**Kick-off: walk-behind tracked forestry carrier with winch and tipping deck**

Forestry training centres and small woodland crews need to bring thinning timber out of stands that a tractor would damage. The operator walks with the machine. Their workshops have a welder, a pillar drill and hand tools, so wear parts must be trade items and adjustments must need only spanners. We plan to build 30 a year.

Targets:

- Payload 500 kg; winch pull 8 kN.
- Haul logs from 20 m away, with the operator standing at the log.
- Mean ground pressure, laden, at most 15 kPa.
- At most 600 kg ready for work, 1.2 m wide and 2.5 m long when stowed, to suit the crews' light trailers.
- Climb and hold a 20 degree slope laden. It must stop and hold if the operator lets go.
- At least 5 km/h on level ground, and 100 mm clearance under the body.
- Steering force at the operator's hand at most 100 N.
- Tip the full load off at 30 degrees or more.
- Refuel with the load aboard.
- Work in rain, mud and dry summer brush. The exhaust must not throw sparks or heat dry litter to ignition.
- Works cost at most 9,000 euros.

We are an ordinary maker of agricultural machinery. Painting, machining, welding and sheet and tube work are done here. Foundries, forges, extruders, gear cutters, heat treaters, platers, spinners and moulders of plastic and rubber are within reach, as are the usual catalogues for engines, hydraulics and drive parts.

Please come back with a layout, the load cases, and a plain list of which targets are met and which are not.

**Design reasoning**

## From soft ground to working loads

At the brief's limits the laden machine is 600 + 500 = 1,100 kg, or 10.8 kN. A 20 degree slope takes 3.7 kN of pull. Rolling drag, assumed at 0.15, adds 1.5 kN, so both tracks together need 5.2 kN. One track carrying half the weight at a grip of 1.0 can pull 5.4 kN, which sizes each side's drive.

15 kPa needs 10.8 / 15 = 0.72 m² of track. Outer axles 1,200 mm apart and cleats 316 mm long give 0.758 m² in outline, or 14.2 kPa as the trade states it; belts and cleats alone press harder.

## Choices that shape the machine

The engine sits in the nose, with gearbox and winch behind it and the deck over the rear wheels. A headboard stands between logs and machinery.

| Question | Chosen | Rejected | Why |
|---|---|---|---|
| Footprint | 1.2 m wheelbase, wide track | 1.5 m, narrower track | Turning drag grows with length, here by 25 % |
| Travel drive | Belt variator, reversing gearbox, chains | Hydrostatic pump and wheel motors | Dearer units and more oil to cool; the cost aim decides |
| Steering | Claw clutch, then cone brake | Friction clutch on the same cone | 0.55 kN m at 0.1 N m per newton needs a 5.5 kN spring, which puts over 100 N at the hand |
| Track grip | Lugs on the drive wheel | Friction | At 0.3 and half a turn of wrap, 5.4 kN needs 3.4 kN of slack-side tension |
| Winch power | Hydraulic | 12 V electric | 8 kN at 0.2 m/s is 1.6 kW, over 130 A; the engine charges 10 A |
| Deck lift | Short ram, arm and links | Upright ram under the load | That needs about 250 mm of stroke and 420 closed; floor to deck beams is 307 |

## Torque from engine to ground

Ten cleat pitches of 127.5 mm pass per turn of the drive wheel, so its working radius is 203 mm.

| Motion | Needed | Available |
|---|---|---|
| Climb, both wheels | 5.2 kN × 0.203 = 1.06 kN m | 19 × 3 × 24 × 2 × 0.8 = 2.19 kN m |
| Level, top ratio | 1.62 kN × 0.203 = 0.33 kN m | 16.7 × 24 × 2 × 0.8 = 0.64 kN m |
| Hold on 20 degrees, at the brake | 3.7 kN × 0.203 / 48 = 16 N m | 70 N m |
| Tip the deck | 500 kg × 9.81 × 0.41 m = 2.0 kN m, plus the deck | 5.5 kN m down, 3.0 at 35 degrees |

The brake also exceeds the engine's 19 × 3 = 57 N m there. It is spring-applied: with both levers released the engine idles, the variator runs free and the brake is on.

The last reduction is a duplex 12B chain on 14 and 28 teeth. A larger sprocket would cost clearance: this chain already passes 8 mm above the belly pan. At a track's grip limit it carries 0.55 kN m / 43 mm = 13 kN, against a standard breaking load near 58 kN. The 40 mm drive shaft then sees 207 MPa of shear from torque alone, counting only the 30 mm core between its two keyways. Bending comes on top, which asks for 42CrMo4; the two together, and fatigue at the keyways, are still to be calculated.

## Turning with one hand

The gearbox has no differential. Swinging the tiller pushes a link against a lever, whose cam followers draw out a claw engaged by 7.7 mm. After 9 mm the same sleeve meets a lined cone and brakes that track.

At a ground friction of 0.5 the skid moment is 0.5 × 10.8 × 1.2 / 4 = 1.6 kN m. Over tracks 0.71 m apart, that asks about 230 N m at the cone: 2.3 kN of thrust, plus 0.7 kN from the clutch spring. Through 65:1 this is 46 N at the grip before friction. A die spring in each link gives way at 5.4 kN, which protects the cam followers from a hard shove.

## Rope, winch and a leaning machine

A radio set lets the operator stand at the log. The 8 mm rope runs over a wide-throated sheave in the headboard and between two upright rollers 10 mm apart. The rope's turn loads the sheave with 7.9 kN; its 25 mm pin sees 275 N m, or 179 MPa. The rollers turn on 40 mm pins. A rope bent square round a roller's lower end presses with 8 × √2 = 11.3 kN, which gives them 179 MPa; 30 mm pins would see 424, past the yield of S355.

An 8 kN pull exceeds the empty machine's own weight. For hard pulls the nose therefore has a tie-back eye, and a tilt switch stops hauling at 25 degrees.

On a full drum, gears of 3.4:1 would pull only 560 N m / 0.104 m = 5.4 kN. The winch therefore has gears of 5.2:1, which give 856 N m. The inner layers would then pass 8 kN, so the winch is ordered with an overload switch that stops hauling there.

## Materials and processes at 30 a year

| Pieces | Material | Process | What it asks of the shape |
|---|---|---|---|
| Chassis and deck plates | S355; S235 for skins | Laser, some bending, MAG welding | Flat parts; bearing seats bored after welding |
| Rails, posts, stakes | S355 tube | Sawing | Few stock sections |
| Idler hubs | 6061-T6 | Turning | Both bearing seats in one chucking |
| Drive and clutch shafts | 42CrMo4 | Turning; milling or hobbing | Keyways, taper, spline |
| Claws | 16MnCr5 | Turning, milling, broaching, case hardening | Ground cone and follower face |
| Idler rims | DC01 | Spinning | One dish form for all |
| Drive tyres | Natural rubber | Pressing in a mould | Two equal halves; cored lugs that cure through |
| Cleats | S355 channel | Sawing, jig drilling | Straight lengths |
| Hood | ASA | Vacuum forming | 1.5 degree draft, 4 mm wall |
| Tailpipe | Stainless 304 | Tube bending | One bend |
| Tailpipe's sleeve | Stainless 304 sheet | Rolling, one welded seam | Plain open cylinder |

Laser blanks and stock tube avoid casting patterns, and the formed hood avoids an injection mould. Engine, gearbox, variator, chains, bearings, winch, pump, ram and controls are bought.

## Heat, hoses and wires

The silencer has a spark arrester with a 0.5 mm screen. A wrapped tailpipe leads the gas below the nose and aims it at the ground ahead of the track. Its bare mouth would stay hot to touch, so an open sleeve stands 3 mm clear of it and reaches 40 mm further. Air drawn in behind the sleeve mixes with the gas before it meets the litter.

One pump feeds winch and ram; oil returns through a fan cooler. Clips hold the pump hoses away from the brake disc. Control cables follow the tiller and keep a 60 mm bend radius. An isolator and a 125 A fuse protect the 12 V supply.

## Building and servicing it

Weld and coat the frames first. Then fit brake cones and sliding claws, gearbox, clutch shafts, final drives, steering, engine and pump, winch and valves, hubs, lift gear, oil tank and battery, hood and deck. Each track is closed round its wheels on the bench and slid onto the hubs; the tiller follows.

Fuel, oil and starter grip lie behind a nose hatch with three thumb screws. For the belts, the deck is tipped and locked by a 16 mm pin, and the hood and belt guard come off. Spanners tension tracks and chains. A drive tyre can only be changed with its track off, and its moulded rubber is not a trade item.

## Check against the brief

| Target | Verdict |
|---|---|
| 500 kg payload | To be tested. Deck beams see 42 MPa under an even load; a stub axle sees 92 MPa with half the laden weight on one wheel, and 176, where it steps down to 37 mm between its bearings, if that wheel also skids sideways at a friction of 0.5. Fatigue there and at its weld must be worked out before release |
| 8 kN pull | Not shown: a full drum gives 856 N m / 0.104 m = 8.2 kN, but that assumes 81 % efficiency in motor and gears, and leaves out losses in hoses, sheave and rollers. The winch's maker must confirm the torque; if less than 8 kN reaches the log, the gear ratio must grow. That the overload switch stops hauling above 8 kN on every layer is to be tested |
| 20 m reach | Met: 25 m of rope, worked by radio |
| 15 kPa | Met: 10.8 / 0.758 = 14.2 kPa at the mass limit, over the tracks' outline as the trade states it. With the gap between the belts left out, belts and cleats press with about 17 |
| 600 kg | To be weighed: the pieces add up to about 520 kg, above my 450 kg budget |
| 1.2 × 2.5 m | Met: 1.04 m over the belts, under 2.3 m with the tiller up |
| Climb and hold 20 degrees, stop when let go | Met on torque; grip and stopping distance to be tested |
| 5 km/h | Met: 75 rpm × 1.275 m = 5.7 km/h |
| 100 mm clearance | Met: 118 mm on hard ground, 103 with the cleats sunk in; less where the belts sink too |
| 100 N steering | Not shown: 46 N at the brake before friction. At the grip limit, claws and splines carry 16 + 25 kN; at a friction of 0.1, drawing the claw out takes (4.1 + 0.5) kN / 45 = 102 N. The leverage there must grow before the test |
| Tip 30 degrees | Met: 35 degrees |
| Refuel laden | Met, through the hatch |
| Rain, mud and dry brush | To be tested; the heat of the tailpipe's sleeve, and of the gas that leaves it, must be measured before the engine runs over dry litter |
| Trade wear parts | Missed for several, among them the drive tyres, cleats, rope rollers, claws, splined sprockets, chain rollers and steering bushes; bearings, chains and V-belts are trade items. Will the buyer accept the others as spares from our own stock? |
| Adjust with spanners only | Met: tracks, chains, steering links, pump belt and its guard have hexagon heads, where socket screws would need a hexagon key. So have the brake cones, which a 10 mm socket spanner reaches through 16 mm holes in the side plates |
| 9,000 euros | Not costed: suppliers' prices and our own hours have yet to be added up. Mechanical drive, laser blanks, stock tube and the formed hood serve it |

Other weak spots:

- The tension lugs rely on the sliders' clamp screws. Without them, twice 5.4 kN at 22 mm gives 324 MPa. Either the screws' grip must be proved by a sum, or the lugs need gussets, which aren't in the model yet.
- The belly pan ties the side plates together, so the machine must not work without it.

design.py (build123d, millimetres) builds the pieces and their assembly, and ends with product, the parts list, where each made piece names the folder of its shop programs. Its other words: bodies: what moves as one, the first standing still; joins: how the copies of a body hold; joints: a tree, each at 0 in the pose drawn; stops: copies that meet at the end of a range; loops: pins that close a linkage; couples: gears, screws, belts and cables; followers: pushed along until they touch; rolls: how it runs on the floor; springs: their two ends; cables: drawn only; order: each copy with the way it comes from, and how far; show: about six seconds of the product at work; along: threaded on before the wire is fixed; carries: the load of its use; yearly: how many are made in a year; spec: the ratings, loads, sizes and flows of such a product; drives: what moves each axis; tools: tool points with their payload; tolerances: datums, sizes and fits that matter, by piece. Part 1 of 6:

FILE: design.py
"""Walk-behind tracked timber carrier with winch headboard and tipping deck.

X points forward, Y left and Z up; the origin is on the ground under the middle axle.
"""
import functools
import math
from contextlib import contextmanager

from build123d import *


def sin(angle):
    return math.sin(math.radians(angle))


def cos(angle):
    return math.cos(math.radians(angle))


def tan(angle):
    return math.tan(math.radians(angle))


def slope(a, b):
    return math.degrees(math.atan2(b[1] - a[1], b[0] - a[0]))


def stepped(start, *steps, edge=0.5):
    """Corners (diameter, z) of a turned face. A step is (diameter, z of its end); a negative edge flares a bore."""
    points, z = [], start
    for k, (d, end) in enumerate(steps):
        before, after = (0 <= n < len(steps) and (d - steps[n][0]) / edge < 2.5 for n in (k - 1, k + 1))
        points += [(d, z)] if before else [(d - 2 * edge, z), (d, z + abs(edge))]
        points += [(d, end)] if after else [(d, end - abs(edge)), (d - 2 * edge, end)]
        z = end
    return points


def grid(xs, ys, *sizes):
    return [(x, y, *sizes) for x in xs for y in ys]


def circle_of(count, pcd, first=0):
    return [(pcd / 2 * cos(first + 360 * k / count), pcd / 2 * sin(first + 360 * k / count)) for k in range(count)]


def toward(at, way, x_dir=None):
    """A place at a point, with its z along way."""
    return Plane(origin=at, x_dir=x_dir, z_dir=way).location


def clip_groove(size, z, way):
    """The DIN 471 groove that begins at z and runs up (1) or down (-1)."""
    width = CIRCLIP[size][0] + 0.1
    return (CIRCLIP[size][1], z if way > 0 else z - width, width)


def pin_shape(size, d, grip):
    """Outside and grooves of a pin that holds z = 0 to grip between two circlips."""
    grooves = [clip_groove(size, -PIN_PLAY, -1), clip_groove(size, grip + PIN_PLAY, 1)]
    return stepped(-PIN_END, (d, grip + PIN_END)), (), grooves


def hat_shape(half, foot, screw):
    """The underside and the holes of a strip that is bent to a symmetric hat, standing on z = 0 and spanning x."""
    corners = [(half[0][0] + foot, 0), *half]
    return [(-x, z) for x, z in corners] + corners[::-1], [((s * screw, 0, 0), (0, 0, 1), CLEAR[6] + 1.4, BATTERY_STRAP_T) for s in SIDES]


# Standard parts
SIDES = {1: "left", -1: "right"}
PITCH = {3: 0.5, 4: 0.7, 5: 0.8, 6: 1, 8: 1.25, 10: 1.5, 12: 1.75, 14: 2, 16: 2, 20: 2.5}
CLEAR = {3: 3.2, 4: 4.5, 5: 5.5, 6: 6.6, 8: 9, 10: 11, 12: 13.5, 16: 17}
# across flats, bolt head, nut, locknut
HEXAGON = {6: (10, 4, 5.2, 7), 8: (13, 5.3, 6.8, 9.2), 10: (16, 6.4, 8.4, 11.4), 12: (18, 7.5, 10.8, 14.4), 14: (21, 8.8, 12.8, 17), 16: (24, 10, 14.8, 19.6), 20: (30, 12.5, 18, 24)}
# DIN 471: thickness, groove diameter, height and width of the lugs, width of the back, gap, plier holes
CIRCLIP = {16: (1, 15.2, 3.7, 3.4, 2.2, 3.3, 1.7), 20: (1.2, 19, 4, 4, 2.6, 3.6, 2)}
CIRCLIP_GRAMS = {16: 0.7, 20: 1.3}
# DIN 6885 A: width, height, length, depth in the shaft
SPROCKET_KEY, HUB_KEY, SMALL_KEY = (12, 8, 56, 5), (10, 8, 63, 5), (8, 7, 25, 4)
KEY_IN_HUB = 3.3
BEARING_BORE, BEARING_D, BEARING_W, BEARING_RING = 30, 62, 16, 40  # 6206-2RS
BEARING, SLIM_BEARING = (BEARING_BORE, BEARING_W, BEARING_RING, 52), (40, 12, 46.5, 56)  # bore, width, and the shoulders of both rings; the slim one is a 6908-2RS
BEARING_SEAT = BEARING_D - 0.04  # P7 where the outer ring turns in aluminium: held to 0.015 either way; the hub is warmed to take its bearings, and the fit uses 0.012 of their C3 clearance
JOURNAL, FIXED_SEAT = BEARING_BORE + 0.01, BEARING_D + 0.015  # k6 and H7 where the inner ring turns
UCF_SIDE, UCF_BOLTS, UCF_FLANGE, UCF_BODY, UCF_RING, UCF_H = 130, 102, 16, 36, 52, 51  # UCF208
SHOULDER_D, SHOULDER_L, SHOULDER_THREAD = 10, 12, 13  # ISO 7379, M8
WELD_NUTS = {6: (11, 5), 12: (19, 10)}  # DIN 929: across flats, height
WASHER_M10, WASHER_M12 = (10.5, 30, 2.5), (13, 37, 3)  # ISO 7093
PLAIN_WASHERS = {12: (13, 24, 2.5), 20: (21, 37, 3)}  # ISO 7089
PLUG_HEAD, PLUG_DEEP = 4, 13
PIN_PLAY, PIN_END, WELD_GAP = 0.2, 4, 0.2

# Wheels and tracks; z of the round pieces runs outward from the middle of the tyre
AXLE_Z, WHEEL_PITCH, TRACK_Y = 230, 600, 355
TYRE_R, TYRE_W, TREAD_W = 205, 120, 86  # the belts lie on the shoulders; the raised tread runs between them, on the backs of the cleats
DRIVE_R, LUGS, LUG_H, LUG_FLANK, LUG_PLAY = 198, 10, 13, 20, 3  # the drive wheel's belt line is ten pitches of the cleats round
DRIVE_Z = AXLE_Z - TYRE_R + DRIVE_R
# the drive tyre is solid, 90 Shore A, and bonded to a steel rim with an arm of the star under each pocket, so that its lugs keep their pitch
DRIVE_RIM_R, DRIVE_RIM_W, DRIVE_RIM_T, DRIVE_RIM_PLAY = 190, 60, 4, 0.1
STAR_T, STAR_ROOT, STAR_TIP = 5, 58, 22  # an arm's width, run on to the middle, and at the rim
SIDE_WALL_R, SIDE_WALL_T = 142, 12  # the guides run on the side walls
LUG_CORE = (14, 30)  # a pin in the mould lets each lug cure through
RIM_T, RIM_FLANGE, RIM_BEND = 2.5, 145, 7
RIM_FACE = [(0, 0), (121, 0), (127, TYRE_W / 2 - RIM_T), (RIM_FLANGE, TYRE_W / 2 - RIM_T)]  # the side of a dish that the tyre lies on
HUB_D, HUB_END, HUB_FLANGE_D, WHEEL_PCD = 80, 40, 152, 125
IDLER_FLANGE_T, DRIVE_FLANGE_T, HUB_WINDOW_D, HUB_WINDOW_PCD = 20, 12, 25, 116
WHEEL_CLOCK = {0: -20, -WHEEL_PITCH: -38}
HUB_SHOULDER, BEARING_SPAN, DRIVE_HUB_BACK = -76, 72, -54
HUB_BEARINGS = (HUB_SHOULDER, HUB_SHOULDER + BEARING_SPAN)
HUB_STACK = HUB_BEARINGS[1] + BEARING_W
HUB_BACK = HUB_SHOULDER - 6
HUB_OUTSIDE, DRIVE_HUB_OUTSIDE = (stepped(back, (neck, -web - flange), (HUB_FLANGE_D, -web), (HUB_D, HUB_END), edge=1)
                                  for back, neck, web, flange in ((HUB_BACK, HUB_D, RIM_T, IDLER_FLANGE_T), (DRIVE_HUB_BACK, 64, STAR_T, DRIVE_FLANGE_T)))
IDLER_BORE = stepped(HUB_BACK, (44, HUB_SHOULDER - 2), (SLIM_BEARING[3], HUB_SHOULDER), (BEARING_SEAT, HUB_END), edge=-0.5)
WHEEL_BOLTS, CAP_SCREWS = circle_of(4, WHEEL_PCD), circle_of(3, 71, 30)
IDLER_TAPS, DRIVE_TAPS = ([((x, y, -web), (0, 0, -1), 12, flange) for x, y in WHEEL_BOLTS] for web, flange in ((RIM_T, IDLER_FLANGE_T), (STAR_T, DRIVE_FLANGE_T)))
HUB_WINDOWS = [(x, y) for first in (30, 60) for x, y in circle_of(4, HUB_WINDOW_PCD, first)]
IDLER_WINDOWS, DRIVE_WINDOWS = ([((x, y, mouth[2]), way, HUB_WINDOW_D, depth) for x, y in HUB_WINDOWS] for (mouth, way, _, depth), *_ in (IDLER_TAPS, DRIVE_TAPS))
CAP_TAPS = [((x, y, HUB_END), (0, 0, -1), 4, 11) for x, y in CAP_SCREWS]
CAP_T, CAP_BOSS_D, CAP_BOSS_H = 4, 50, 6
CAP_INSIDE, CAP_TOP = HUB_END + CAP_BOSS_H, HUB_END + CAP_BOSS_H + CAP_T
CAP_OUTSIDE = stepped(HUB_STACK + 0.3, (BEARING_SEAT - 0.1, HUB_END), (HUB_D, HUB_END + CAP_T), (CAP_BOSS_D, CAP_TOP))
CAP_BORE = [(55, HUB_STACK + 0.3), (54, HUB_STACK + 0.8), (54, HUB_END), (CAP_BOSS_D - 2 * CAP_T, HUB_END), (CAP_BOSS_D - 2 * CAP_T, CAP_INSIDE), (0, CAP_INSIDE), (0, CAP_TOP)]
CAP_HOLES = [((x, y, HUB_END + CAP_T), (0, 0, -1), CLEAR[4], CAP_T) for x, y in CAP_SCREWS]
# a stub tapers from its weld to the inner bearing, which floats; the outer one, under the tyre's middle, locates the hub
SHAFT_D, STUB_D, STUB_ROOT, STUB_TAPER, STUB_END = 40, 50, 98 - TRACK_Y, (175 - TRACK_Y, HUB_SHOULDER - 4), 43
STUB_OUTSIDE = [(STUB_D - 2, STUB_ROOT), (STUB_D, STUB_ROOT + 1), (STUB_D, STUB_TAPER[0]), (SLIM_BEARING[0] - 0.02, STUB_TAPER[1]),
                *stepped(STUB_TAPER[1], (SLIM_BEARING[0] - 0.02, HUB_SHOULDER + SLIM_BEARING[1] + 3), (37, HUB_BEARINGS[1]), (BEARING_BORE - 0.02, HUB_STACK - 1.5), (20, STUB_END), edge=1)[2:]]
STUB_HOLE, STUB_THREAD = ((0, 0, STUB_ROOT), (0, 0, 1), 25, 120), ((0, 0, STUB_END), (0, 0, -1), 20, STUB_END - HUB_STACK - 2.5)
SPACER, SPACER_L = (60, 2), BEARING_SPAN - SLIM_BEARING[1]  # between the outer rings
TAPER, TAPER_START, TAPER_END, HUB_SEAT_D, HUB_KEY_Z = 0.1, DRIVE_HUB_BACK - 2, 31, 36, -18
HUB_BOLT, WASHER_D, WASHER_T, WASHER_SEAT = (16, 40), 56, 12, TAPER_END + 2
DRIVE_BORE = [(SHAFT_D + 1, DRIVE_HUB_BACK), *[(SHAFT_D - TAPER * (z - TAPER_START), z) for z in (DRIVE_HUB_BACK + 0.6, WASHER_SEAT)], (WASHER_D + 0.4, WASHER_SEAT), (WASHER_D + 0.4, HUB_END)]
DRIVE_SHAFT_OUTSIDE = [*stepped(6 - TRACK_Y, (SHAFT_D, TAPER_START))[:2], *[(SHAFT_D - TAPER * (z - TAPER_START) - 2 * edge, z) for z, edge in ((TAPER_START, 0), (TAPER_END - 1, 0), (TAPER_END, 1))]]
DRIVE_SHAFT_TAP = ((0, 0, TAPER_END), (0, 0, -1), HUB_BOLT[0], 36)
WASHER_OUTSIDE, WASHER_BORE = stepped(0, (WASHER_D, WASHER_T)), [(CLEAR[HUB_BOLT[0]], 0), (CLEAR[HUB_BOLT[0]], WASHER_T)]
UCF_GRUB = ((0, UCF_RING / 2, UCF_H - 8), (0, -1, 0), 8, 8)
BELT_T, BELT_W, BELT_GAP = 10, 117, 96  # conveyor belting EP 400/3, three fabric plies; the slight sag of the upper run is left out
CLEATS, CLEAT_L, CLEAT_W, CLEAT_H, CLEAT_T, CLEAT_BEVEL = 29, 316, 45, 15, 3, 35
CLEAT_BOLTS = (90, 142)  # from the middle of the track
CLEAT_HOLES = [((0, 0, CLEAT_L / 2 + s * v), (0, 1, 0), CLEAR[8], CLEAT_T) for s in SIDES for v in CLEAT_BOLTS]
BELT_RISE = 2 * slope((0, 0), (WHEEL_PITCH, TYRE_R - DRIVE_R))
# from the front, over the top: radius and angle of each bend, and the straight run after it
BELT_WAY = [(DRIVE_R, 90 - BELT_RISE, WHEEL_PITCH), (TYRE_R, BELT_RISE, WHEEL_PITCH), (TYRE_R, 180, 2 * WHEEL_PITCH), (DRIVE_R, 90, 0)]
BELT_LOOP = sum(math.radians(turn) * (r + BELT_T / 2) + run for r, turn, run in BELT_WAY)
CLEAT_PITCH = BELT_LOOP / CLEATS
CLEAT_STATIONS = [CLEAT_PITCH * (k + 0.5) for k in range(CLEATS)]  # along the belt from the front
# a belt's ends meet so many pitches from the front; a strap of the same belting bridges them under four cleats
BELT_JOINTS, SPLICE_CLEATS, SPLICE_END, SPLICE_INNER = {1: 5, -1: 9}, 4, 35, TYRE_W / 2 + 6
GUIDE_W, GUIDE_T, GUIDE_BEND, GUIDE_PLAY = 20, 3, 6, 5
GUIDE_LEG = TYRE_W / 2 + GUIDE_PLAY + GUIDE_T / 2
GUIDE_PATH = [(156, GUIDE_T / 2), (128, GUIDE_T / 2), (GUIDE_LEG, 95), (GUIDE_LEG, GUIDE_T / 2), (103, GUIDE_T / 2)]  # centre line: across the track, above the belt

# Hood
HOOD_WALL, HOOD_DRAFT = 4, 1.5  # the draft of the forming tool
HOOD_REAR, HOOD_FRONT = 183, 1207
HOOD_HALF, NOSE_HALF, HOOD_WAIST = 195, 245, 700  # half widths at the height of the waist
HOOD_TOP, HOOD_SILL, SILL_KNEE = 918, 488, 720
NOSE_TOP, NOSE_FALL, NOSE_DROOP = (840, 929), 4, 17  # a point of the nose's top, its fall, and the fall of the sill
STEP_X, STEP_LEAN = 765, 20  # the step out to the nose, at the waist
HOOD_R, NOSE_R, BLEND_R = 14, 22, 16
CROWN = [(180, 895), (300, 966), (420, 946), (795, 940), (850, 961), (1116, 944), (1156, 904)]  # side view of the raised middle
CROWN_HALF, CROWN_FLANK, CROWN_R = 135, 27, 40
RECESS_R, RECESS_EDGE_R = 44, 10  # round channel for the steering head
NOTCH_HALF, NOTCH_TOP = 80, 410  # way for links and cables
REAR_VENT = [(517, 868), (728, 868), (640, 567), (511, 567)]
NOSE_VENT = [(886, 842), (1140, 828), (1142, 440), (760, 526)]
VENT_DATUM = (1000, HOOD_WAIST)
VENT_R, MESH_LAP, MESH_T, MESH_WEB = 30, 20, 1, 2
REAR_MESH, NOSE_MESH = (22, 12), (14, 26)
HANDLE_X, HANDLE_SPAN = 240, 94
HANDLE_TAPS = [((0, s * HANDLE_SPAN / 2, 0), (0, 0, 1), 6, 14) for s in SIDES]
AERIAL_AT, AERIAL_H = (1076, 45), 155
HANDLE_RAMP, CROWN_FALL = slope(*CROWN[:2]), -slope(*CROWN[4:6])
HANDLE_SEAT = Location((HANDLE_X, 0, CROWN[0][1] + (HANDLE_X - CROWN[0][0]) * tan(HANDLE_RAMP)), (0, -HANDLE_RAMP, 0))
AERIAL_SEAT = Location((*AERIAL_AT, CROWN[4][1] - (AERIAL_AT[0] - CROWN[4][0]) * tan(CROWN_FALL)), (0, CROWN_FALL, 0))
HOOD_HOLES = [(HANDLE_SEAT * Pos(0, s * HANDLE_SPAN / 2), CLEAR[6]) for s in SIDES] + [(AERIAL_SEAT, CLEAR[10])]
SILL = Location((SILL_KNEE, 0, HOOD_SILL), (0, NOSE_DROOP, 0))  # x runs down the top of the nose frame
# the left nose mesh is a hatch, for fuel, oil and the starter grip: on which edge of the vent its thumb screws stand, and how far along
HATCH_T, HATCH_EAR, HATCH_SCREWS = 2, 30, ((0, 0.4), (1, 0.7), (3, 0.25))
BOND_NUT = (24, 1.2, 11, 6)  # diameter and thickness of its plate, and of the nut
BRACKET_T, BRACKET_W, BRACKET_LEG, BRACKET_TOE = 3, 40, 30, 10
NOSE_FOOT, REAR_FOOT = 38, 44  # from the wall to the screw
NOSE_BRACKETS, REAR_BRACKET_X = (140, 430), 210

# Engine and transmission
SIDE_Y, SIDE_T = 166, 5  # inner face of the side plates
ENGINE_X, ENGINE_Y, ENGINE_Z, CRANK_H = 870, 50, 397, 133
CRANK_D, CRANK_L, VARIATOR_END, CYLINDER_LEAN = 25, 115, 89, 12
CRANK_KEYS = (43, 101.5)
ENGINE_FOOT_T, JOURNAL_D, CRANK_SHOULDER = 18, 32, 3
ENGINE_TAPS = [((x, y, 0), (0, 0, 1), 10, ENGINE_FOOT_T) for x, y in grid((-45, -145), (-88, 112))]
CRANK_TAP = ((0, 0, CRANK_L), (0, 0, -1), 10, 26)
SILENCER, ARRESTER_AT, ARRESTER_BOSS = (-150, -15, 135, 254, 262, 385), (-70, 320), (76, 4)
# the round boss behind the mesh is shut by the plug of a spark arrester; the gas passes its screen and leaves by a stub under the silencer
ARRESTER_CAP, ARRESTER_SCREEN, ARRESTER_PITCH = (36, 4), (24, 90), 1.5  # diameter and length
ARRESTER_TAP = ((ARRESTER_AT[0], SILENCER[3] + ARRESTER_BOSS[1], ARRESTER_AT[1]), (0, -1, 0), 30, 12)
SHIELD_T, SHIELD_GAP, SHIELD_DROP, SHIELD_YS = 1, 8, 110, (128, 278)
SHIELD_TAPS = [((x, 195, SILENCER[5] + SHIELD_GAP), (0, 0, -1), 6, 20) for x in (-125, -40)]
SOLENOID_AT, SOLENOID_D, SOLENOID_L, SOLENOID_FOOT = (-235, 170, 170), 40, 70, 4  # on the fan cover, under the governor's lever
SOLENOID_TAPS = [((SOLENOID_AT[0], SOLENOID_AT[1] + s * 30, SOLENOID_AT[2]), (1, 0, 0), 6, 12) for s in SIDES]
CHAIN_PITCH, CHAIN_ROLLER, CHAIN_PLATE, CHAIN_W, CHAIN_ROW, CHAIN_INSIDE = 19.05, 12.07, 16, 42, 9.73, 11.7  # 12B-2
CHAIN_Y, CHAIN_LINKS, SMALL_TEETH, LARGE_TEETH, TOOTH_W = 140, 52, 14, 28, 10.8
SMALL_R, LARGE_R = (CHAIN_PITCH / 2 / sin(180 / teeth) for teeth in (SMALL_TEETH, LARGE_TEETH))
CHAIN_CENTRES = 292
CHAIN_LEAN = math.degrees(math.asin((LARGE_R - SMALL_R) / CHAIN_CENTRES))
SPROCKET_HALF, SPROCKET_HUB_D, SPROCKET_HUB_L = CHAIN_ROW + TOOTH_W / 2, 80, 45
SPROCKET_GRUB = ((0, SPROCKET_HUB_D / 2, 12 - SPROCKET_HUB_L), (0, -1, 0), 8, (SPROCKET_HUB_D - SHAFT_D) / 2 + 2)
SPROCKET_KEY_Y, SPROCKET_KEY_TURNS = CHAIN_Y - 15, (0, 180)
CLUTCH_X, CLUTCH_Z = WHEEL_PITCH, DRIVE_Z + CHAIN_CENTRES
# a roller on the chain's front run is set in slots; their length takes up 1.8 % of wear
ROLLER_D, ROLLER_Z, ROLLER_TRAVEL, ROLLER_SLEEVE = 40, 392, 50, (20, 3.5)
ROLLER_X = CLUTCH_X + (SMALL_R + (CHAIN_PLATE + ROLLER_D) / 2 + 0.1 + (CLUTCH_Z - ROLLER_Z) * sin(CHAIN_LEAN)) / cos(CHAIN_LEAN)
ROLLER_SLOT = (ROLLER_X - ROLLER_TRAVEL / 2 + 1, ROLLER_Z, ROLLER_TRAVEL + 2 + CLEAR[12], CLEAR[12], 6)
SHELF_Z, SHELF_T = 358, 8  # top of the shelf under the gearbox
GEARBOX_HALF, GEARBOX_RATIO, INPUT_RISE, GEARBOX_FOOT_T = 34, 24, 243, 24
GEARBOX_FOOT_HALF, GEARBOX_SHIM_T = 44, 1  # the shim is chosen so that both clutch shafts slide home, before the foot is tightened
GEARBOX_FLOOR = SHELF_Z + GEARBOX_SHIM_T - CLUTCH_Z
GEARBOX_TAPS = [((x, y, GEARBOX_FLOOR), (0, 0, 1), 12, GEARBOX_FOOT_T) for x, y in grid((-90, 58), (-30, 30))]
LAY_RISE, LAY_RATIO, LAY_WHEEL, OUTPUT_WHEEL, SPUR_Y = 110, 4, 89, 88, (12, 29)  # pitch radii of the wheels inside
BARREL_D, BARREL_ENDS = 124, (-105, 150)
INPUT_ENDS, BELT_X = (-148, 255), 835
END_WASHER_D, END_WASHER_T = 30, 6  # it bridges the bore of a hub, whose shaft ends just short of it
END_WASHER = stepped(0, (END_WASHER_D, END_WASHER_T)), [(CLEAR[10], 0), (CLEAR[10], END_WASHER_T)]
SELECTOR_X, SELECTOR_SWING, CABLE_ARM, SELECTOR_STAY = 95, 20, 26, 60  # selector and hand levers have the same arm for their cables
V_TOP, V_DEEP, V_ANGLE = 30, 14, 13  # variator belt
DRIVE_PULLEY, DRIVEN_PULLEY = (150, 33), (220, 99)  # outside diameter, pitch radius in low ratio
DISC_D, DISC_T, DISC_HUB = 170, 5, 32
DISC_OUTSIDE = stepped(0, (DISC_D, DISC_T), (45, DISC_HUB))
DISC_BORE = stepped(0, (CRANK_D, DISC_HUB), edge=-0.5)
DISC_X = INPUT_ENDS[0] + DISC_HUB - 1
INPUT_TAPS = [((0, 0, z), (0, 0, math.copysign(1, -z)), 10, 26) for z in INPUT_ENDS]
CALIPER_BOLTS, CALIPER_SEAT, CALIPER_FOOT = grid((-85,), (-16, 16)), BARREL_D / 2 + 4, 12
CALIPER_EYE = (-52, 22)  # of its cable
CALIPER_TAPS = [((x, y, INPUT_RISE + CALIPER_SEAT), (0, 0, -1), 8, 18) for x, y in CALIPER_BOLTS]

# Steering clutches; z of the round pieces runs outward from the middle of the machine
HEX, HEX_PLAY, CLAW_D, CLAW_BORE, CLAWS = 32, 0.25, 84, 54, 3
CLAW_BACKLASH = 20  # degrees: at full speed the spring has 22 ms to send the sleeve home, and needs 9
CLAW_GAP = 180 / CLAWS + CLAW_BACKLASH / 2
CLAW_BACK, CLAW_ROOT, CLAW_TIP, CLUTCH_TRAVEL = 37, 55, 63, 9
SPLINE_MODULE, SPLINE_TEETH, SPLINE_ANGLE, SPLINE_PLAY = 2, 22, 20, 0.15  # involute, greased
SPLINE_D, SPLINE_ROOT, SPLINE_BORE = (SPLINE_MODULE * (SPLINE_TEETH + k) for k in (2, -2.5, -1))
SLEEVE_TIP, SLEEVE_BACK, SLEEVE_DISC_T, SLEEVE_RECESS = CLAW_ROOT + 0.3, 83, 7, 172
CONE_D, CONE_ANGLE, CONE_L, LINING_T = 196, 20, 17, 4  # 0.1 N m of braking for each newton of thrust
CONE_START = SLEEVE_BACK + 1
CONE_END, CONE_SMALL = CONE_START + CONE_L, CONE_D - 2 * CONE_L * tan(CONE_ANGLE)
SPRING_SEAT, SPRING_D, SPRING_WIRE, SPRING_FREE, SPRING_COILS = 84, 65, 5.5, 70, 2.5  # 515 N as fitted, which also centres the tiller with 13 N m
SPRING_L = CHAIN_Y - SPROCKET_HALF - SPRING_SEAT
FIXED_CLAW_OUTSIDE = stepped(CLAW_BACK, (CLAW_D, CLAW_TIP))
FIXED_CLAW_BORE = [(HEX, CLAW_BACK), (HEX, CLAW_ROOT), (CLAW_BORE, CLAW_ROOT), (CLAW_BORE, CLAW_TIP)]
CLAW_GRUB = ((0, CLAW_D / 2, CLAW_BACK + 9), (0, -1, 0), 8, (CLAW_D - HEX) / 2)
SLEEVE_OUTSIDE = [(CLAW_D - 1, SLEEVE_TIP), (CLAW_D, SLEEVE_TIP + 0.5), (CLAW_D, SLEEVE_BACK), (CONE_D, SLEEVE_BACK), (CONE_D, CONE_START), (CONE_SMALL, CONE_END)]
SLEEVE_BORE = [(CLAW_BORE, SLEEVE_TIP), (CLAW_BORE, CLAW_TIP), (SPLINE_BORE, CLAW_TIP), (SPLINE_BORE, SPRING_SEAT), (SPRING_D + 2, SPRING_SEAT),
               (SPRING_D + 2, SLEEVE_BACK + SLEEVE_DISC_T), (SLEEVE_RECESS, SLEEVE_BACK + SLEEVE_DISC_T), (SLEEVE_RECESS, CONE_END)]
SLEEVE_VENTS = [((x, y, SLEEVE_BACK), (0, 0, 1), CLEAR[6], SLEEVE_DISC_T) for x, y in circle_of(CLAWS, 158)]  # let the lining's dust out
WEB_Y, WEB_T, WEB_TOP, WEB_HOLE = 112, 5, 636, SPRING_D + 8
# the brake cone floats on its screws and is tightened with the brake on, which centres it; washers behind it make up for wear
RING_D, RING_START, CONE_SCREWS = 222, CONE_START + CLUTCH_TRAVEL, circle_of(4, 210, 45)
LINING_D = CONE_D + 2 * LINING_T / cos(CONE_ANGLE)
CONE_OUTSIDE = stepped(RING_START, (RING_D, WEB_Y))
CONE_BORE = [(LINING_D, RING_START), (LINING_D - 2 * (WEB_Y - RING_START) * tan(CONE_ANGLE), WEB_Y)]
CONE_TAPS = [((x, y, WEB_Y), (0, 0, -1), 6, 14) for x, y in CONE_SCREWS]
PILOT_BUSH, PILOT_Y, CLUTCH_BEARING_Y = (20, 23, 15), 38, 164
SPLINE_END = CHAIN_Y + SPROCKET_HALF
HOUSING_SPIGOT, HOUSING_D, HOUSING_T, HOUSING_SCREWS = 74, 110, 10, circle_of(4, 92)
HOUSING_SEAT, HOUSING_SHOULDER = SIDE_Y + SIDE_T, CLUTCH_BEARING_Y + BEARING_W
CLUTCH_SHAFT_OUTSIDE = stepped(PILOT_Y, (PILOT_BUSH[0] - 0.06, CLAW_ROOT + 0.5), (SPLINE_D, SPLINE_END), (JOURNAL, HOUSING_SHOULDER - 0.5))
CLUTCH_SPACER_OUTSIDE = stepped(SPLINE_END, (SPLINE_D + 10, SPLINE_END + 5), (BEARING_RING - 1, CLUTCH_BEARING_Y))
CLUTCH_SPACER_BORE = stepped(SPLINE_END, (BEARING_BORE + 0.2, CLUTCH_BEARING_Y), edge=-0.5)
HOUSING_OUTSIDE = stepped(CLUTCH_BEARING_Y, (HOUSING_SPIGOT, HOUSING_SEAT), (HOUSING_D, HOUSING_SEAT + HOUSING_T), (66, HOUSING_SEAT + HOUSING_T + 4))
HOUSING_BORE = [(FIXED_SEAT + 1, CLUTCH_BEARING_Y), (FIXED_SEAT, CLUTCH_BEARING_Y + 0.5), (FIXED_SEAT, HOUSING_SHOULDER), (54, HOUSING_SHOULDER), (54, HOUSING_SHOULDER + 2), (0, HOUSING_SHOULDER + 2), (0, HOUSING_SEAT + HOUSING_T + 4)]
HOUSING_FIT = HOUSING_SPIGOT + 0.1  # bored through both side plates after welding
HOUSING_HOLES = [((x, y, HOUSING_SEAT + HOUSING_T), (0, 0, -1), CLEAR[5], HOUSING_T) for x, y in HOUSING_SCREWS]

# Steering levers, links and column
LEVER_X, LEVER_Y, LEVER_TUBE, PIVOT_BORE, LEVER_PIN_D = CLUTCH_X + 62, 65, (32, 8), 16.25, 15.875  # 5/8 inch bright bar
LINK_Z, LINK_T, LINK_W, LINK_Y, LINK_NOSE_R = SHELF_Z + 0.3, 10, 22, 16, 30
LINK_THROW, LINK_LEAD = 32, 37  # the pins of the cross arm lead toward dead centre, so that the hand's leverage grows from 45 at the claw to 65 at the brake
LINK_PIN_AT = (-LINK_THROW * sin(LINK_LEAD), LINK_THROW * cos(LINK_LEAD))
FOLLOWER_D, FOLLOWER_W, FOLLOWER_STUD, FOLLOWER_PLAY = 22, 12.6, (10, 23), 0.2  # cam follower KR22
FOLLOWER_Y = SLEEVE_BACK - FOLLOWER_D / 2 - FOLLOWER_PLAY
LUG_T, LEVER_ARM_T, FORK_T, FORK_GAP = 8, 15, 12, 58
LEVER_PLAY, LEVER_ROOM = 0.3, 7  # the pin's clips hold only shelf and lever between them; the lug, so far above, just steadies its end, wherever welding has left it
LEVER_L = WEB_TOP - LUG_T - LEVER_ROOM - LEVER_ARM_T - LINK_Z
LEVER_FACE, LEVER_TIP = 65, 68  # the pushed edge ahead of the pivot, and its inner end
LEVER_HALF, LEVER_REST = 17, 35  # a screw in the shelf stops the lever so far ahead of its pivot
RETURN_LEVER, RETURN_SHELF, RETURN_Z = (55, 10), (762, 136), 385  # the screws that a return spring hangs on, and the underside of their heads
RETURN_D, RETURN_WIRE, RETURN_FREE = 11, 1.2, 62
RETURN_ENDS = [(LEVER_X + RETURN_LEVER[0], LEVER_Y + RETURN_LEVER[1]), RETURN_SHELF]
LEVER_FOOT = SHELF_Z - SHELF_T - LEVER_PLAY
LEVER_GRIP = LINK_Z + LEVER_ARM_T + LEVER_L + LEVER_PLAY - LEVER_FOOT
LEVER_PIN = (stepped(-PIN_END, (LEVER_PIN_D, WEB_TOP + PIN_END - LEVER_FOOT)), *pin_shape(16, LEVER_PIN_D, LEVER_GRIP)[1:])
COLUMN_X, COLUMN_D, SWING, COLUMN_FLATS = 1205, 30, 25, 22
GUIDE_PIN_X, LINK_SLOT, LINK_BUSH_D, LINK_BUSH_L = 790, 40, 20, 12
# A die spring in each link, set to 5.4 kN, limits what the hand can put on the cam followers; z of its round pieces runs rearward from the collar
LIMITER_AT, LIMITER_D, LIMITER_BORE, LIMITER_FREE, LIMITER_L, LIMITER_RATE, LIMITER_TRAVEL = 118, 32, 16, 64, 53, 490, 2.5
LIMITER_COLLAR, LIMITER_GUIDE = 8, 50
SPRING_PIN_D, SPRING_PIN_L, SPRING_PIN_WALL, SPRING_PIN_CHAMFER, SPRING_PIN_SLOT = 5, 24, 1, 1, 0.6  # ISO 8752
LIMITER_PIN_Z, LIMITER_FLOOR = LIMITER_L + LIMITER_GUIDE / 2, LIMITER_L + LIMITER_GUIDE + 6
LINK_ROD = stepped(-LIMITER_COLLAR, (LIMITER_D, 0), (LIMITER_BORE - 0.1, LIMITER_L + LIMITER_GUIDE))
LINK_SLEEVE = stepped(LIMITER_L, (LIMITER_D, LIMITER_L + LIMITER_COLLAR), (SPRING_PIN_L + 2, LIMITER_FLOOR + 14))
LINK_SLEEVE_HOLES = [((0, 0, LIMITER_L), (0, 0, 1), LIMITER_BORE, LIMITER_FLOOR - LIMITER_L),
                     ((0, LIMITER_D / 2, LIMITER_PIN_Z + LIMITER_TRAVEL / 2), (0, -1, 0), SPRING_PIN_D + LIMITER_TRAVEL, LIMITER_D)]
LINK_ROD_HOLE = ((0, LIMITER_BORE / 2, LIMITER_PIN_Z), (0, -1, 0), SPRING_PIN_D, LIMITER_BORE)
ECCENTRIC, LINK_BUSH_FLATS, LINK_BUSH_HEAD = 1.5, 24, 5  # turning a bush by its hexagon sets the free play of its link
LINK_BUSH_HOLE = ((ECCENTRIC, 0, LINK_BUSH_L + LINK_BUSH_HEAD), (0, 0, -1), 12.2, LINK_BUSH_L + LINK_BUSH_HEAD)
HEAD_Z, HEAD_T, HEAD_TUBE, HEAD_TOP = 386, 15, (48, 6), 760
BUSH_SEAT, BUSH_L, BUSH_FLANGE, BUSH_FLANGE_D = 38, 30, 4, 46
HEAD_L, HEAD_INSIDE = HEAD_TOP - HEAD_Z, HEAD_TUBE[0] - 2 * HEAD_TUBE[1]
HEAD_OUTSIDE = stepped(0, (HEAD_TUBE[0], HEAD_L))
HEAD_SEATS = [((0, 0, z), (0, 0, way), BUSH_SEAT, BUSH_L + 2) for z, way in ((0, 1), (HEAD_L, -1))]  # reamed in line after welding
HEAD_BORE = [(BUSH_SEAT + 1, 0), (BUSH_SEAT, 0.5), (BUSH_SEAT, BUSH_L + 2), (HEAD_INSIDE, BUSH_L + 2.4)]
HEAD_BORE += [(d, HEAD_L - z) for d, z in HEAD_BORE[::-1]]
CROSS_ARM_T, CROSS_TAIL, CROSS_TAIL_R = 12, 70, 12
CROSS_ARM_Z = HEAD_Z - BUSH_FLANGE - 0.4 - CROSS_ARM_T
STOP_X, STOP_LUG_Y, STOP_LUG_T, OVERSWING = 55, 62, 10, 7  # the cone takes the hand's force; the screws only end the swing as it wears
STOP_TIP = (CROSS_TAIL_R + (STOP_X + 5) * sin(SWING + OVERSWING)) / cos(SWING + OVERSWING)
SWING_Z, SWING_T, LOCK_T, LOCK_AT, LOCK_D = HEAD_TOP + BUSH_FLANGE, 12, 8, (70, 58), 10
LOCK_Z = HEAD_TOP - 4 - LOCK_T
COLUMN_L = SWING_Z + SWING_T - 2 - CROSS_ARM_Z - 0.5
COLUMN_OUTSIDE, COLUMN_TAP = stepped(0, (COLUMN_D, COLUMN_L), edge=1), ((0, 0, 0), (0, 0, 1), 10, 30)
PLUNGER_D, PLUNGER_PITCH, PLUNGER_L, PLUNGER_TOP, PLUNGER_STROKE = 20, 1.5, 19, 14, 10  # index plunger with rest position
PLUNGER_TAP = ((*LOCK_AT, SWING_T), (0, 0, -1), PLUNGER_D, SWING_T)
BUSH_OUTSIDE = stepped(-BUSH_L, (BUSH_SEAT + 0.08, 0), (BUSH_FLANGE_D, BUSH_FLANGE))
BUSH_BORE = stepped(-BUSH_L, (COLUMN_D + 0.25, BUSH_FLANGE), edge=-0.5)  # pressed in, it leaves 0.14 on the plated column

# Tiller
TILLER_Z, TILLER_OFFSET, TILLER_TUBE = 817, 60, (30, 30, 2)
TILLER_L, TILLER_TAIL, TILLER_RANGE = 1200, 35, (-15, 90)
FRICTION_D, TILLER_DISC_T, FRICTION_T, PIVOT_D, PIVOT_L, PIVOT_THREAD = 54, 3, 2, 16, 80, 30
CUP_SPRING, CUP_FITTED = (16.3, 31.5, 1.75), 1.95  # 2.45 high when free
CHEEK_Y, CHEEK_T, STOP_BAR_D = TILLER_TUBE[1] / 2 + TILLER_DISC_T + FRICTION_T, 6, 16
TILLER_PAD, PAD_REACH = (44, 28, 4), 70  # the tiller comes down with a pad on the front bar, and stands up against the rear one
STOP_BARS = [tuple(Vector(PAD_REACH, -(TILLER_TUBE[0] + STOP_BAR_D) / 2 - TILLER_PAD[2]).rotate(Axis.Z, TILLER_RANGE[0]))[:2], (-(TILLER_TUBE[0] + STOP_BAR_D) / 2, 50)]
STOP_BAR = (STOP_BAR_D, 2 * (CHEEK_Y + CHEEK_T) - 4)
TILLER_SLEEVE = ((21.3, 2.6), TILLER_TUBE[1])  # DN15 pipe
BAR, BAR_L, BAR_BACK, GRIP_L = (22, 2), 520, 35, 120
TILLER_HOLES = [((0, -TILLER_TUBE[1] / 2, z), (0, 1, 0), d + WELD_GAP, TILLER_TUBE[1]) for z, d in ((TILLER_TAIL, TILLER_SLEEVE[0][0]), (TILLER_TAIL + TILLER_L - BAR_BACK, BAR[0]))]
TILLER = (TILLER_TUBE, TILLER_TAIL + TILLER_L, TILLER_HOLES)
CONTROL_CABLE_D, TIES, START_AT = 5, (490, 760, 1000), (0, 24, 28)
CONTROL_BEND, LEAD_BEND = 60, 25  # the least radius of the Bowden and push-pull cables, and of the stop button's lead
CABLE_LEAVE = 150  # the cables leave the tiller so far ahead of its pivot, clear of the cheeks
PERCH_TAP = ((-17, 0, -1), (0, 0, -1), 4, 7)
CONTROL_PIVOT, CONTROL_SWING, CONTROL_Y, GEAR_LEVER_Y = 32, 35, 128, 75
CONTROL_WIRE = CONTROL_PIVOT + CABLE_ARM

# Chassis
RAIL_TUBE, RAIL_REAR, RAIL_FRONT = (70, 70, 4), -515, 470
RAIL_Y = SIDE_Y - RAIL_TUBE[0] / 2
RAIL_INNER, RAIL_FOOT, RAIL_TOP = SIDE_Y - RAIL_TUBE[0], AXLE_Z - RAIL_TUBE[1] / 2, AXLE_Z + RAIL_TUBE[1] / 2
CLAMP_XS = (-495, -305)
RAIL = (RAIL_TUBE, RAIL_FRONT - RAIL_REAR, [((RAIL_TUBE[0] / 2, 0, x - RAIL_REAR), (-1, 0, 0), d, depth)
                                            for x, d, depth in ((0, STUB_D + WELD_GAP, RAIL_TUBE[0]), *[(x, CLEAR[12], RAIL_TUBE[2]) for x in CLAMP_XS])])
CROSS_TUBE, CROSS_XS = ((60, 40, 4), 2 * RAIL_INNER), (RAIL_REAR + 30, 0, RAIL_FRONT - 30)
SHEET_T, FLOOR_T, FLOOR_HALF, LUG_PLATE_T = 3, 2.5, 112, 10
WINCH_SHELF_X, WINCH_SHELF_HALF, WINCH_SHELF_T = 150, 190, 6
SIDE_TOP = HOOD_SILL - WINCH_SHELF_T
SIDE_WINDOW = (310, 357.5, 250, 175, 30)  # it reaches down to the weld along the rail
BELLY = [(RAIL_FRONT + 10, RAIL_FOOT), (530, 118), (690, 118), (840, 294), (935, 340)]  # lower edge of the side plates
PAN_T, PAN_BEND, PAN_PLAY, TAB_L, TAB_W = 4, 6, 0.5, 40, 26
PAN_SCREWS, PAN_SCREW_Y = ((0, 24), (2, 150), (4, 170)), SIDE_Y - TAB_L / 2 - 4  # facet, distance along it
PAD_SIDE, PAD_T, PAD_HOLE, CENTRE_T = 136, 15, 96, 8
UCF_HOLES = grid((-UCF_BOLTS / 2, UCF_BOLTS / 2), (-UCF_BOLTS / 2, UCF_BOLTS / 2))
SHELF_FRONT, CHAIN_BAY, BAY_Y = 830, 112, WEB_Y + WEB_T
CASE_HALF = CHAIN_BAY + WEB_T  # cone web, two walls and side plate make a box round each chain, which bears the steering forces
COVER_BOLTS = [(CLUTCH_X + s * (CASE_HALF + TAB_W / 2), CHAIN_Y - 4) for s in SIDES]
ENGINE_PLATE_X, ENGINE_PLATE_T, HEAD_PLATE_X, ANCHOR_X, ANCHOR_D = 880, 6, 1100, 1262, 24
ENGINE_WINDOWS, ENGINE_WINDOW_W = ((965, 60), (HEAD_PLATE_X, 120)), 280  # middle and length; they leave a bar from side to side under each row of bolts
# a rib across the plate's rear edge keeps the engine from rocking; the steering links pass through its window
ENGINE_RIB_H, ENGINE_RIB_LIP, LINK_WINDOW = 70, 8, (80, 22, 8)
# the belt guard is a box over both belts, screwed to the side plates; on the hatch's side its front wall runs down beside the engine
BELT_GUARD_T, BELT_GUARD_X, BELT_GUARD_TOP, BELT_GUARD_REAR, BELT_GUARD_ROOF = 1.5, 873, 880, 690, 125
BELT_GUARD_FEET, BELT_GUARD_SKIRT, BELT_GUARD_SCREWS = {1: 452, -1: 615}, (118, 432), grid((700,), (510, 620))
ARM_POST_TUBE, ARM_POST_Y, ARM_POST_TOP = (60, 40, 4), 126, 490
REST_TUBE, REST_X, REST_Y = (40, 40, 3), -55, 123
PROP_D, PROP_L, PROP_Z, PROP_STOW_Z = 16, 70, 472, 390  # a pin goes from outside under the raised lift arm, into a rest post, and locks the deck up; it is kept in the lower hole
# Track tensioners
SLIDER_TUBE, SLIDER_REAR, SLIDER_L, TENSION_TRAVEL = (60, 60, 4), -645, 380, 60
# shims on the slider's top and outer face leave 0.5 of play in the rail; two screws then clamp it against the inner wall
SHIM_T, SHIM_W, SHIM_L = 1.5, 40, 260
SLIDER_Y, SLIDER_Z = RAIL_INNER + RAIL_TUBE[2] + SLIDER_TUBE[0] / 2 + 0.05, AXLE_Z - SHIM_T / 2
SLIDER = (SLIDER_TUBE, SLIDER_L, [((-SLIDER_TUBE[0] / 2, AXLE_Z - SLIDER_Z, -WHEEL_PITCH - SLIDER_REAR), (1, 0, 0), STUB_D + WELD_GAP, SLIDER_TUBE[0])])
TENSION_Z, TENSION_L, TENSION_LUG_X, NUT_BLOCK_X, NUT_BLOCK_T = 287, 200, -465, -620, 20
# Nose frame, measured down the sill
NOSE_TUBE, NOSE_START, NOSE_END, NOSE_CROSS, TRAY_Y, TRAY_T = (30, 30, 2), 88, 516, 477, 256, 2
NOSE_RAIL, NOSE_CROSS_TUBE = (NOSE_TUBE, NOSE_END - NOSE_START), (NOSE_TUBE, TRAY_Y - NOSE_TUBE[0] - SIDE_Y - SIDE_T)
TRAY_NOTCH, TRAY_NOTCH_R = (158, 310, 42), 20  # from, to and depth: the tailpipe goes down through the right one

# Tipping gear
ARM_PIVOT, ARM_TIP, ARM_CROSS, ARM_Y, ARM_T = (120, 457), (-320, 335), (30, 432), 147, 10
ARM_TUBE = ((50, 50, 4), 2 * ARM_Y)
ARM_LEAN = slope(ARM_TIP, ARM_PIVOT)
POST_DRAIN = (14, 8)  # height over the rail and diameter: it lets the rain out of the open posts
ARM_POST = (ARM_POST_TUBE, ARM_POST_TOP - RAIL_TOP, [((0, -ARM_POST_TUBE[1] / 2, z), (0, 1, 0), d, ARM_POST_TUBE[1]) for z, d in ((ARM_PIVOT[1] - RAIL_TOP, 25), POST_DRAIN)])
ARM_PIN_HEAD, ARM_PIN_END = ARM_POST_Y - ARM_POST_TUBE[1] / 2, ARM_Y + ARM_T + 0.5
ARM_PIN, ARM_PIN_TAP = stepped(ARM_PIN_HEAD - 6, (32, ARM_PIN_HEAD), (24.9, ARM_PIN_END)), ((0, 0, ARM_PIN_END), (0, 0, -1), 12, 26)
RAM_EYE, RAM_CLOSED, RAM_STROKE, RAM_BORE, RAM_ROD, RAM_EYE_W, RAM_BAR = (170, 299), 275, 100, 40, 25, 25, 160
RAM_BASE, RAM_PORTS = (RAM_EYE[0] + RAM_CLOSED, RAM_EYE[1]), (46, 174)
JOINT_D, JOINT_R, LINK_PLATE_T, FORK_PLAY = 20, 22, 8, 1

RAM_LUG_LEG, RAM_LUG_HEEL = 10, 32  # the lugs straddle their cross tube; a heel rises so far over it, and stays under the barrel
CRANK_Y = RAM_EYE_W / 2 + 0.5
LINK_GRIP, RAM_GRIP = ARM_T + 2 * (FORK_PLAY + LINK_PLATE_T), 2 * (CRANK_Y + LINK_PLATE_T)
LINK_STAY = (16, LINK_GRIP - 4)
LINK_PIN, RAM_PIN = (pin_shape(JOINT_D, JOINT_D - 0.1, grip) for grip in (LINK_GRIP, RAM_GRIP))
DECK_HINGE, DECK_PIN, HINGE_Y = (-750, 490), (-190, 478), RAIL_INNER - LUG_PLATE_T
# Sideways the deck is held by a plate between the hinge brackets, and in front by a tongue that drops into the notch of an A-frame
HINGE_BRACE_FOOT, HINGE_BRACE_L = (RAIL_REAR, 224), 320
REST_BRACE_X, REST_BRACE_T, REST_BRACE_TOP, REST_BRACE_BAR = REST_X + REST_TUBE[0] / 2, 5, 496, 30
TONGUE_W, TONGUE_T, TONGUE_DROP, TONGUE_PLAY = 60, 10, 30, 2

# Deck
DECK_Z, DECK_T, DECK_BEND, RIM_H, RIM_RELIEF = 545, 3, 3, 45, 2
DECK_PLAN = [(-718, 412), (-278, 444), (38, 331)]  # half of the flat top
TAIL_L, TAIL_HALF, TAIL_FALL = 187, 392, 20
BEAM, BEAM_Y, BEAM_REAR = (40, 40, 3), 150, -710
BEAM_Z = DECK_Z - DECK_T - BEAM[1] / 2
DECK_UNDER = BEAM_Z - BEAM[1] / 2
REST_POST = (REST_TUBE, DECK_UNDER - PLUG_HEAD - RAIL_TOP, [((0, -REST_TUBE[1] / 2, PROP_Z - RAIL_TOP), (0, 1, 0), PROP_D + 0.5, REST_TUBE[1]),
                                                            ((-REST_TUBE[0] / 2, 0, PROP_STOW_Z - RAIL_TOP), (1, 0, 0), PROP_D + 0.5, REST_TUBE[0])])
RIB_T, RIB_H, RIB_LAP = 6, 38, 110  # two ribs carry the tail from the beams
STRAP_W, STRAP_T = 28, 4  # on the rim, outside each socket
STAKE_TUBE, STAKE_X, STAKE_Y, STAKE_FOOT, STAKE_TOP, STAKE_PIN_Z = (40, 40, 2), -447, 403, 497, 976, 517
SOCKET_TUBE = (45, 45, 2)
STAKE, SOCKET = ((size, top - STAKE_FOOT, [((0, -size[1] / 2, STAKE_PIN_Z - STAKE_FOOT), (0, 1, 0), 10.5, size[1])]) for size, top in ((STAKE_TUBE, STAKE_TOP), (SOCKET_TUBE, DECK_Z - DECK_T)))
COLLAR_L, COLLAR_W, COLLAR_T = 90, 56, 10
LOOP_Z, LOOP_D, LOOP_PATH = 935, 8, [(0, -27), (26, -27), (26, 27), (0, 27)]
STAKE_PIN_D, STAKE_PIN_OUT, STAKE_PIN_DROOP, STAKE_PIN_THREAD = 10, 60, 12, 22
STAKE_PIN_PATH = [(105, STAKE_PIN_OUT), (0, STAKE_PIN_OUT), (0, -SOCKET_TUBE[1] / 2 - 15)]
PIN_COLLAR = ((16, 2.9), STAKE_PIN_OUT - 17 - SOCKET_TUBE[1] / 2)
ROD_BEND = 1.5  # diameters, to the centre line
CROSS_BEAM, CROSS_BEAM_XS = (BEAM, 2 * BEAM_Y - BEAM[0]), (BEAM_REAR + BEAM[0] / 2, STAKE_X + (SOCKET_TUBE[0] + BEAM[0]) / 2, REST_X)

# Headboard
POST_X, POST_Y, POST_FOOT, KNEE_Z, SLANT = DECK_PLAN[-1][0] + BEAM[0] / 2, 315, 555, 1072, 45
POST_REAR, POST_FRONT = POST_X - BEAM[0] / 2, POST_X + BEAM[0] / 2
DECK_BEAM = (BEAM, POST_FRONT - BEAM_REAR)
SLANT_L, CORNER_TURN, TOP_HALF, GUARD_TUBE = 365, 70, 150, STAKE_TUBE
CORNER_L = (POST_Y - TOP_HALF) / sin(CORNER_TURN)
TOP_REACH = SLANT_L + CORNER_L * cos(CORNER_TURN)
KNEE = toward((POST_X, 0, KNEE_Z), (sin(SLANT), 0, cos(SLANT)), (cos(SLANT), 0, -sin(SLANT)))  # z runs up the slant
POST = (BEAM, KNEE_Z - POST_FOOT, (), (0, 0), (-SLANT / 2, 0))
SLANT_TUBES = {s: (GUARD_TUBE, SLANT_L, (), (SLANT / 2, 0), (0, s * CORNER_TURN / 2)) for s in SIDES}
CORNER_TUBE = (GUARD_TUBE, CORNER_L, (), (0, -CORNER_TURN / 2), (0, 45 - CORNER_TURN / 2))
TOP_BAR = (GUARD_TUBE, 2 * TOP_HALF, [((-BEAM[0] / 2, 0, TOP_HALF), (1, 0, 0), CLEAR[8], BEAM[0])], (0, CORNER_TURN / 2 - 45), (0, 45 - CORNER_TURN / 2))
BOARD_RAIL = (BEAM, 2 * POST_Y - BEAM[1])
FOOT_RAIL_TOP, TOP_RAIL_UNDER = DECK_Z - DECK_T + BEAM[1], KNEE_Z - BEAM[1]
GUARD_BAR, GUARD_BAR_YS = (BAR, TOP_REACH - BEAM[1] / 2, (), (SLANT, 0)), (-130, 0, 130)
HEADBOARD_T = 2
BOARD_HALF, GUSSET_T, GUSSET_REAR, GUSSET_TOP = 326, 5, -97, 688
SIGHT_SLOTS, SIGHT_Z, SIGHT_H = (175, 220, 265), 925, 180
UPRIGHT, UPRIGHT_Y = (STAKE_TUBE, 182), -130  # a short tube hangs from the top rail, beside the housing
FORK_BAR, FORK_GAP_W, FORK_H, FORK_BOLT_L = (5, 40), 28, 60, 60  # the fork on the top bar, in which the rope is hung up
FORK_PATH = [(s * (FORK_GAP_W + FORK_BAR[0]) / 2, z) for s, heights in ((-1, (FORK_H, FORK_BAR[0] / 2)), (1, (FORK_BAR[0] / 2, FORK_H))) for z in heights]  # its centre line
FORK_HOLE = ((0, 0, 0), (0, 1, 0), CLEAR[8], FORK_BAR[0])
HOUSING_Y, HOUSING_PLATE_T = 76, 5
HOUSING_SIDE = [(POST_REAR, FOOT_RAIL_TOP), (82, FOOT_RAIL_TOP), (97, 686), (132, 905), (72, TOP_RAIL_UNDER), (POST_REAR, TOP_RAIL_UNDER)]
SHEAVE_AT, SHEAVE_D, SHEAVE_W, SHEAVE_ROOT, ROPE_D = (64, 800), 120, 36, 100, 8  # its wide throat takes the rope from 20 degrees aside
KEEPER, KEEPER_GAP, KEEPER_ANGLES = (12, 2 * (HOUSING_Y + HOUSING_PLATE_T) - 4), 2, (60, 95)  # two bars over the rim keep a slack rope in the groove
KEEPERS = [(SHEAVE_AT[0] + r * cos(angle), SHEAVE_AT[1] + r * sin(angle)) for r in [(SHEAVE_D + KEEPER[0]) / 2 + KEEPER_GAP] for angle in KEEPER_ANGLES]
SHEAVE_PIN_D = 25  # bright bar, h9
SHEAVE_PIN_END = HOUSING_Y + HOUSING_PLATE_T + 0.5
SHEAVE_PIN = stepped(-SHEAVE_PIN_END, (SHEAVE_PIN_D, SHEAVE_PIN_END), edge=1)
SHEAVE_PIN_TAPS = [((0, 0, s * SHEAVE_PIN_END), (0, 0, -s), 12, 26) for s in SIDES]
SHEAVE_SPACER = ((32, 3), HOUSING_Y - SHEAVE_W / 2 - 1.5)
# the rope runs off the sheave between two upright rollers
FAIRLEAD_X, FAIRLEAD_Y, FAIRLEAD_Z, FAIRLEAD_L, FAIRLEAD_D = -50, 36, 872, 107, 62
BRACKET_REAR, BRACKET_H, FAIRLEAD_PLATE_RISE = -92, 55, 35
HAWSE_R = 22  # the floor of their box bends up into its rear wall, and gives a rising rope a smooth round to run on
FAIRLEAD_BUSH, FAIRLEAD_FLOOR, FAIRLEAD_WASHER = (40, 44, 30), 14 - FAIRLEAD_L, (CLEAR[12], 48, 4)
HAWSE_HOLES = [((FAIRLEAD_X, s * FAIRLEAD_Y, FAIRLEAD_Z), (0, 0, 1), FAIRLEAD_BUSH[0] + WELD_GAP, HOUSING_PLATE_T + 1) for s in SIDES]
FAIRLEAD_OUTSIDE = [(FAIRLEAD_D - 4, -FAIRLEAD_L), (FAIRLEAD_D, 8 - FAIRLEAD_L), (FAIRLEAD_D, -2), (FAIRLEAD_D - 2, -1)]
FAIRLEAD_BORE = stepped(-FAIRLEAD_L, (FAIRLEAD_WASHER[1] + 2, FAIRLEAD_FLOOR), (FAIRLEAD_BUSH[1], -1), edge=-0.5)
FAIRLEAD_PIN = stepped(FAIRLEAD_FLOOR - 0.3, (FAIRLEAD_BUSH[0] - 0.06, FAIRLEAD_PLATE_RISE + HOUSING_PLATE_T - 2), edge=1)
FAIRLEAD_PIN_TAP = ((0, 0, FAIRLEAD_PIN[0][1]), (0, 0, 1), 12, 26)
POCKET = [(POST_FRONT, 570), (POST_FRONT + HEADBOARD_T, 570), (117, 748), (POST_FRONT, 748)]

# Rope fittings, as they lie on the deck
SLIDERS_AT, SLIDER_D, SLIDER_EAR = [((-196, -82), 57), ((-240, -163), 60)], 44, (55, 6)  # the ear: reach and half thickness
ROPE_CLIP_AT, WEDGE_AT, WEDGE_H = (-700, -305), (35, -315), 28  # the wedge socket is measured down the tail

# Winch, hydraulics and electrics
WINCH_AT, DRUM_D, DRUM_FULL, DRUM_HALF, WINCH_FOOT_T = (224, 606), 240, 200, 37, 16
LEVEL_WIND, LEVEL_WIND_LEAN, LEVEL_WIND_L = (190, 765), 50, 96  # two rollers lead the rope across the drum, which makes up for the short lead
WINCH_TAPS = [((x, y, HOOD_SILL), (0, 0, 1), 12, WINCH_FOOT_T) for x, y in grid((175, 305), (-95, 95))]
WINCH_SWITCH = (296, 318, -68, -DRUM_HALF - 11)  # case of the overload switch, on the right cheek
TANK, TANK_BOSS = (275, 164, 295), 6  # it stands on the floor under the deck, in the open air
TANK_FRONT, TANK_Y, TANK_DRAIN_X = REST_BRACE_X - TANK_BOSS, -11, -70  # its sunk drain plug lies over a hole in the floor
TANK_TAPS = [*[((TANK_FRONT - TANK[0] + 20, TANK_Y + s * 60, RAIL_FOOT), (0, 0, 1), 8, 17) for s in SIDES], *[((REST_BRACE_X, s * 58, 478), (-1, 0, 0), 8, 17) for s in SIDES]]
TANK_PORTS = [(TANK_FRONT, y, 256) for y in (-48, -80)]  # suction and return; inside, pipes lead to the middle of the floor and behind a baffle
SUCTION_D, HOSE_D, RAM_HOSE_D = 25, 14, 12
VALVES, VALVES_H = (326, 426, -154, -58), 60
VALVE_TAPS = [((x, y, HOOD_SILL), (0, 0, 1), 10, 22) for x, y in ((338, -142), (414, -70))]
P_PORT, T_PORT, *WINCH_VALVE_PORTS = [(x, y, HOOD_SILL + VALVES_H) for x, y in ((368, -76), (408, -76), (338, -74), (338, -100))]
RAM_VALVE_PORTS, RAM_WINDOW = [(x, -104, HOOD_SILL) for x in (392, 360)], (376, -104, 64, 44, 15)
WINCH_PORTS = [(WINCH_AT[0] + x, 62, WINCH_AT[1] + 154) for x in (88, 60)]
COOLER, COOLER_FAN = (535, 695, -168, -123, 160), (140, 30)  # behind the right rear vent
COOLER_Z = WEB_TOP + SHEET_T
COOLER_TAPS = [((x, y, COOLER_Z), (0, 0, 1), 6, 16) for x, y in grid((555, 675), (-157, -133))]
COOLER_PORTS = [(COOLER[0], -146, COOLER_Z + z) for z in (135, 35)]
TILT_SWITCH_AT, TILT_SWITCH = (448, -88), (30, 50, 25)
TILT_SWITCH_TAPS = [((TILT_SWITCH_AT[0], TILT_SWITCH_AT[1] + s * 17, HOOD_SILL), (0, 0, 1), 4, 12) for s in SIDES]
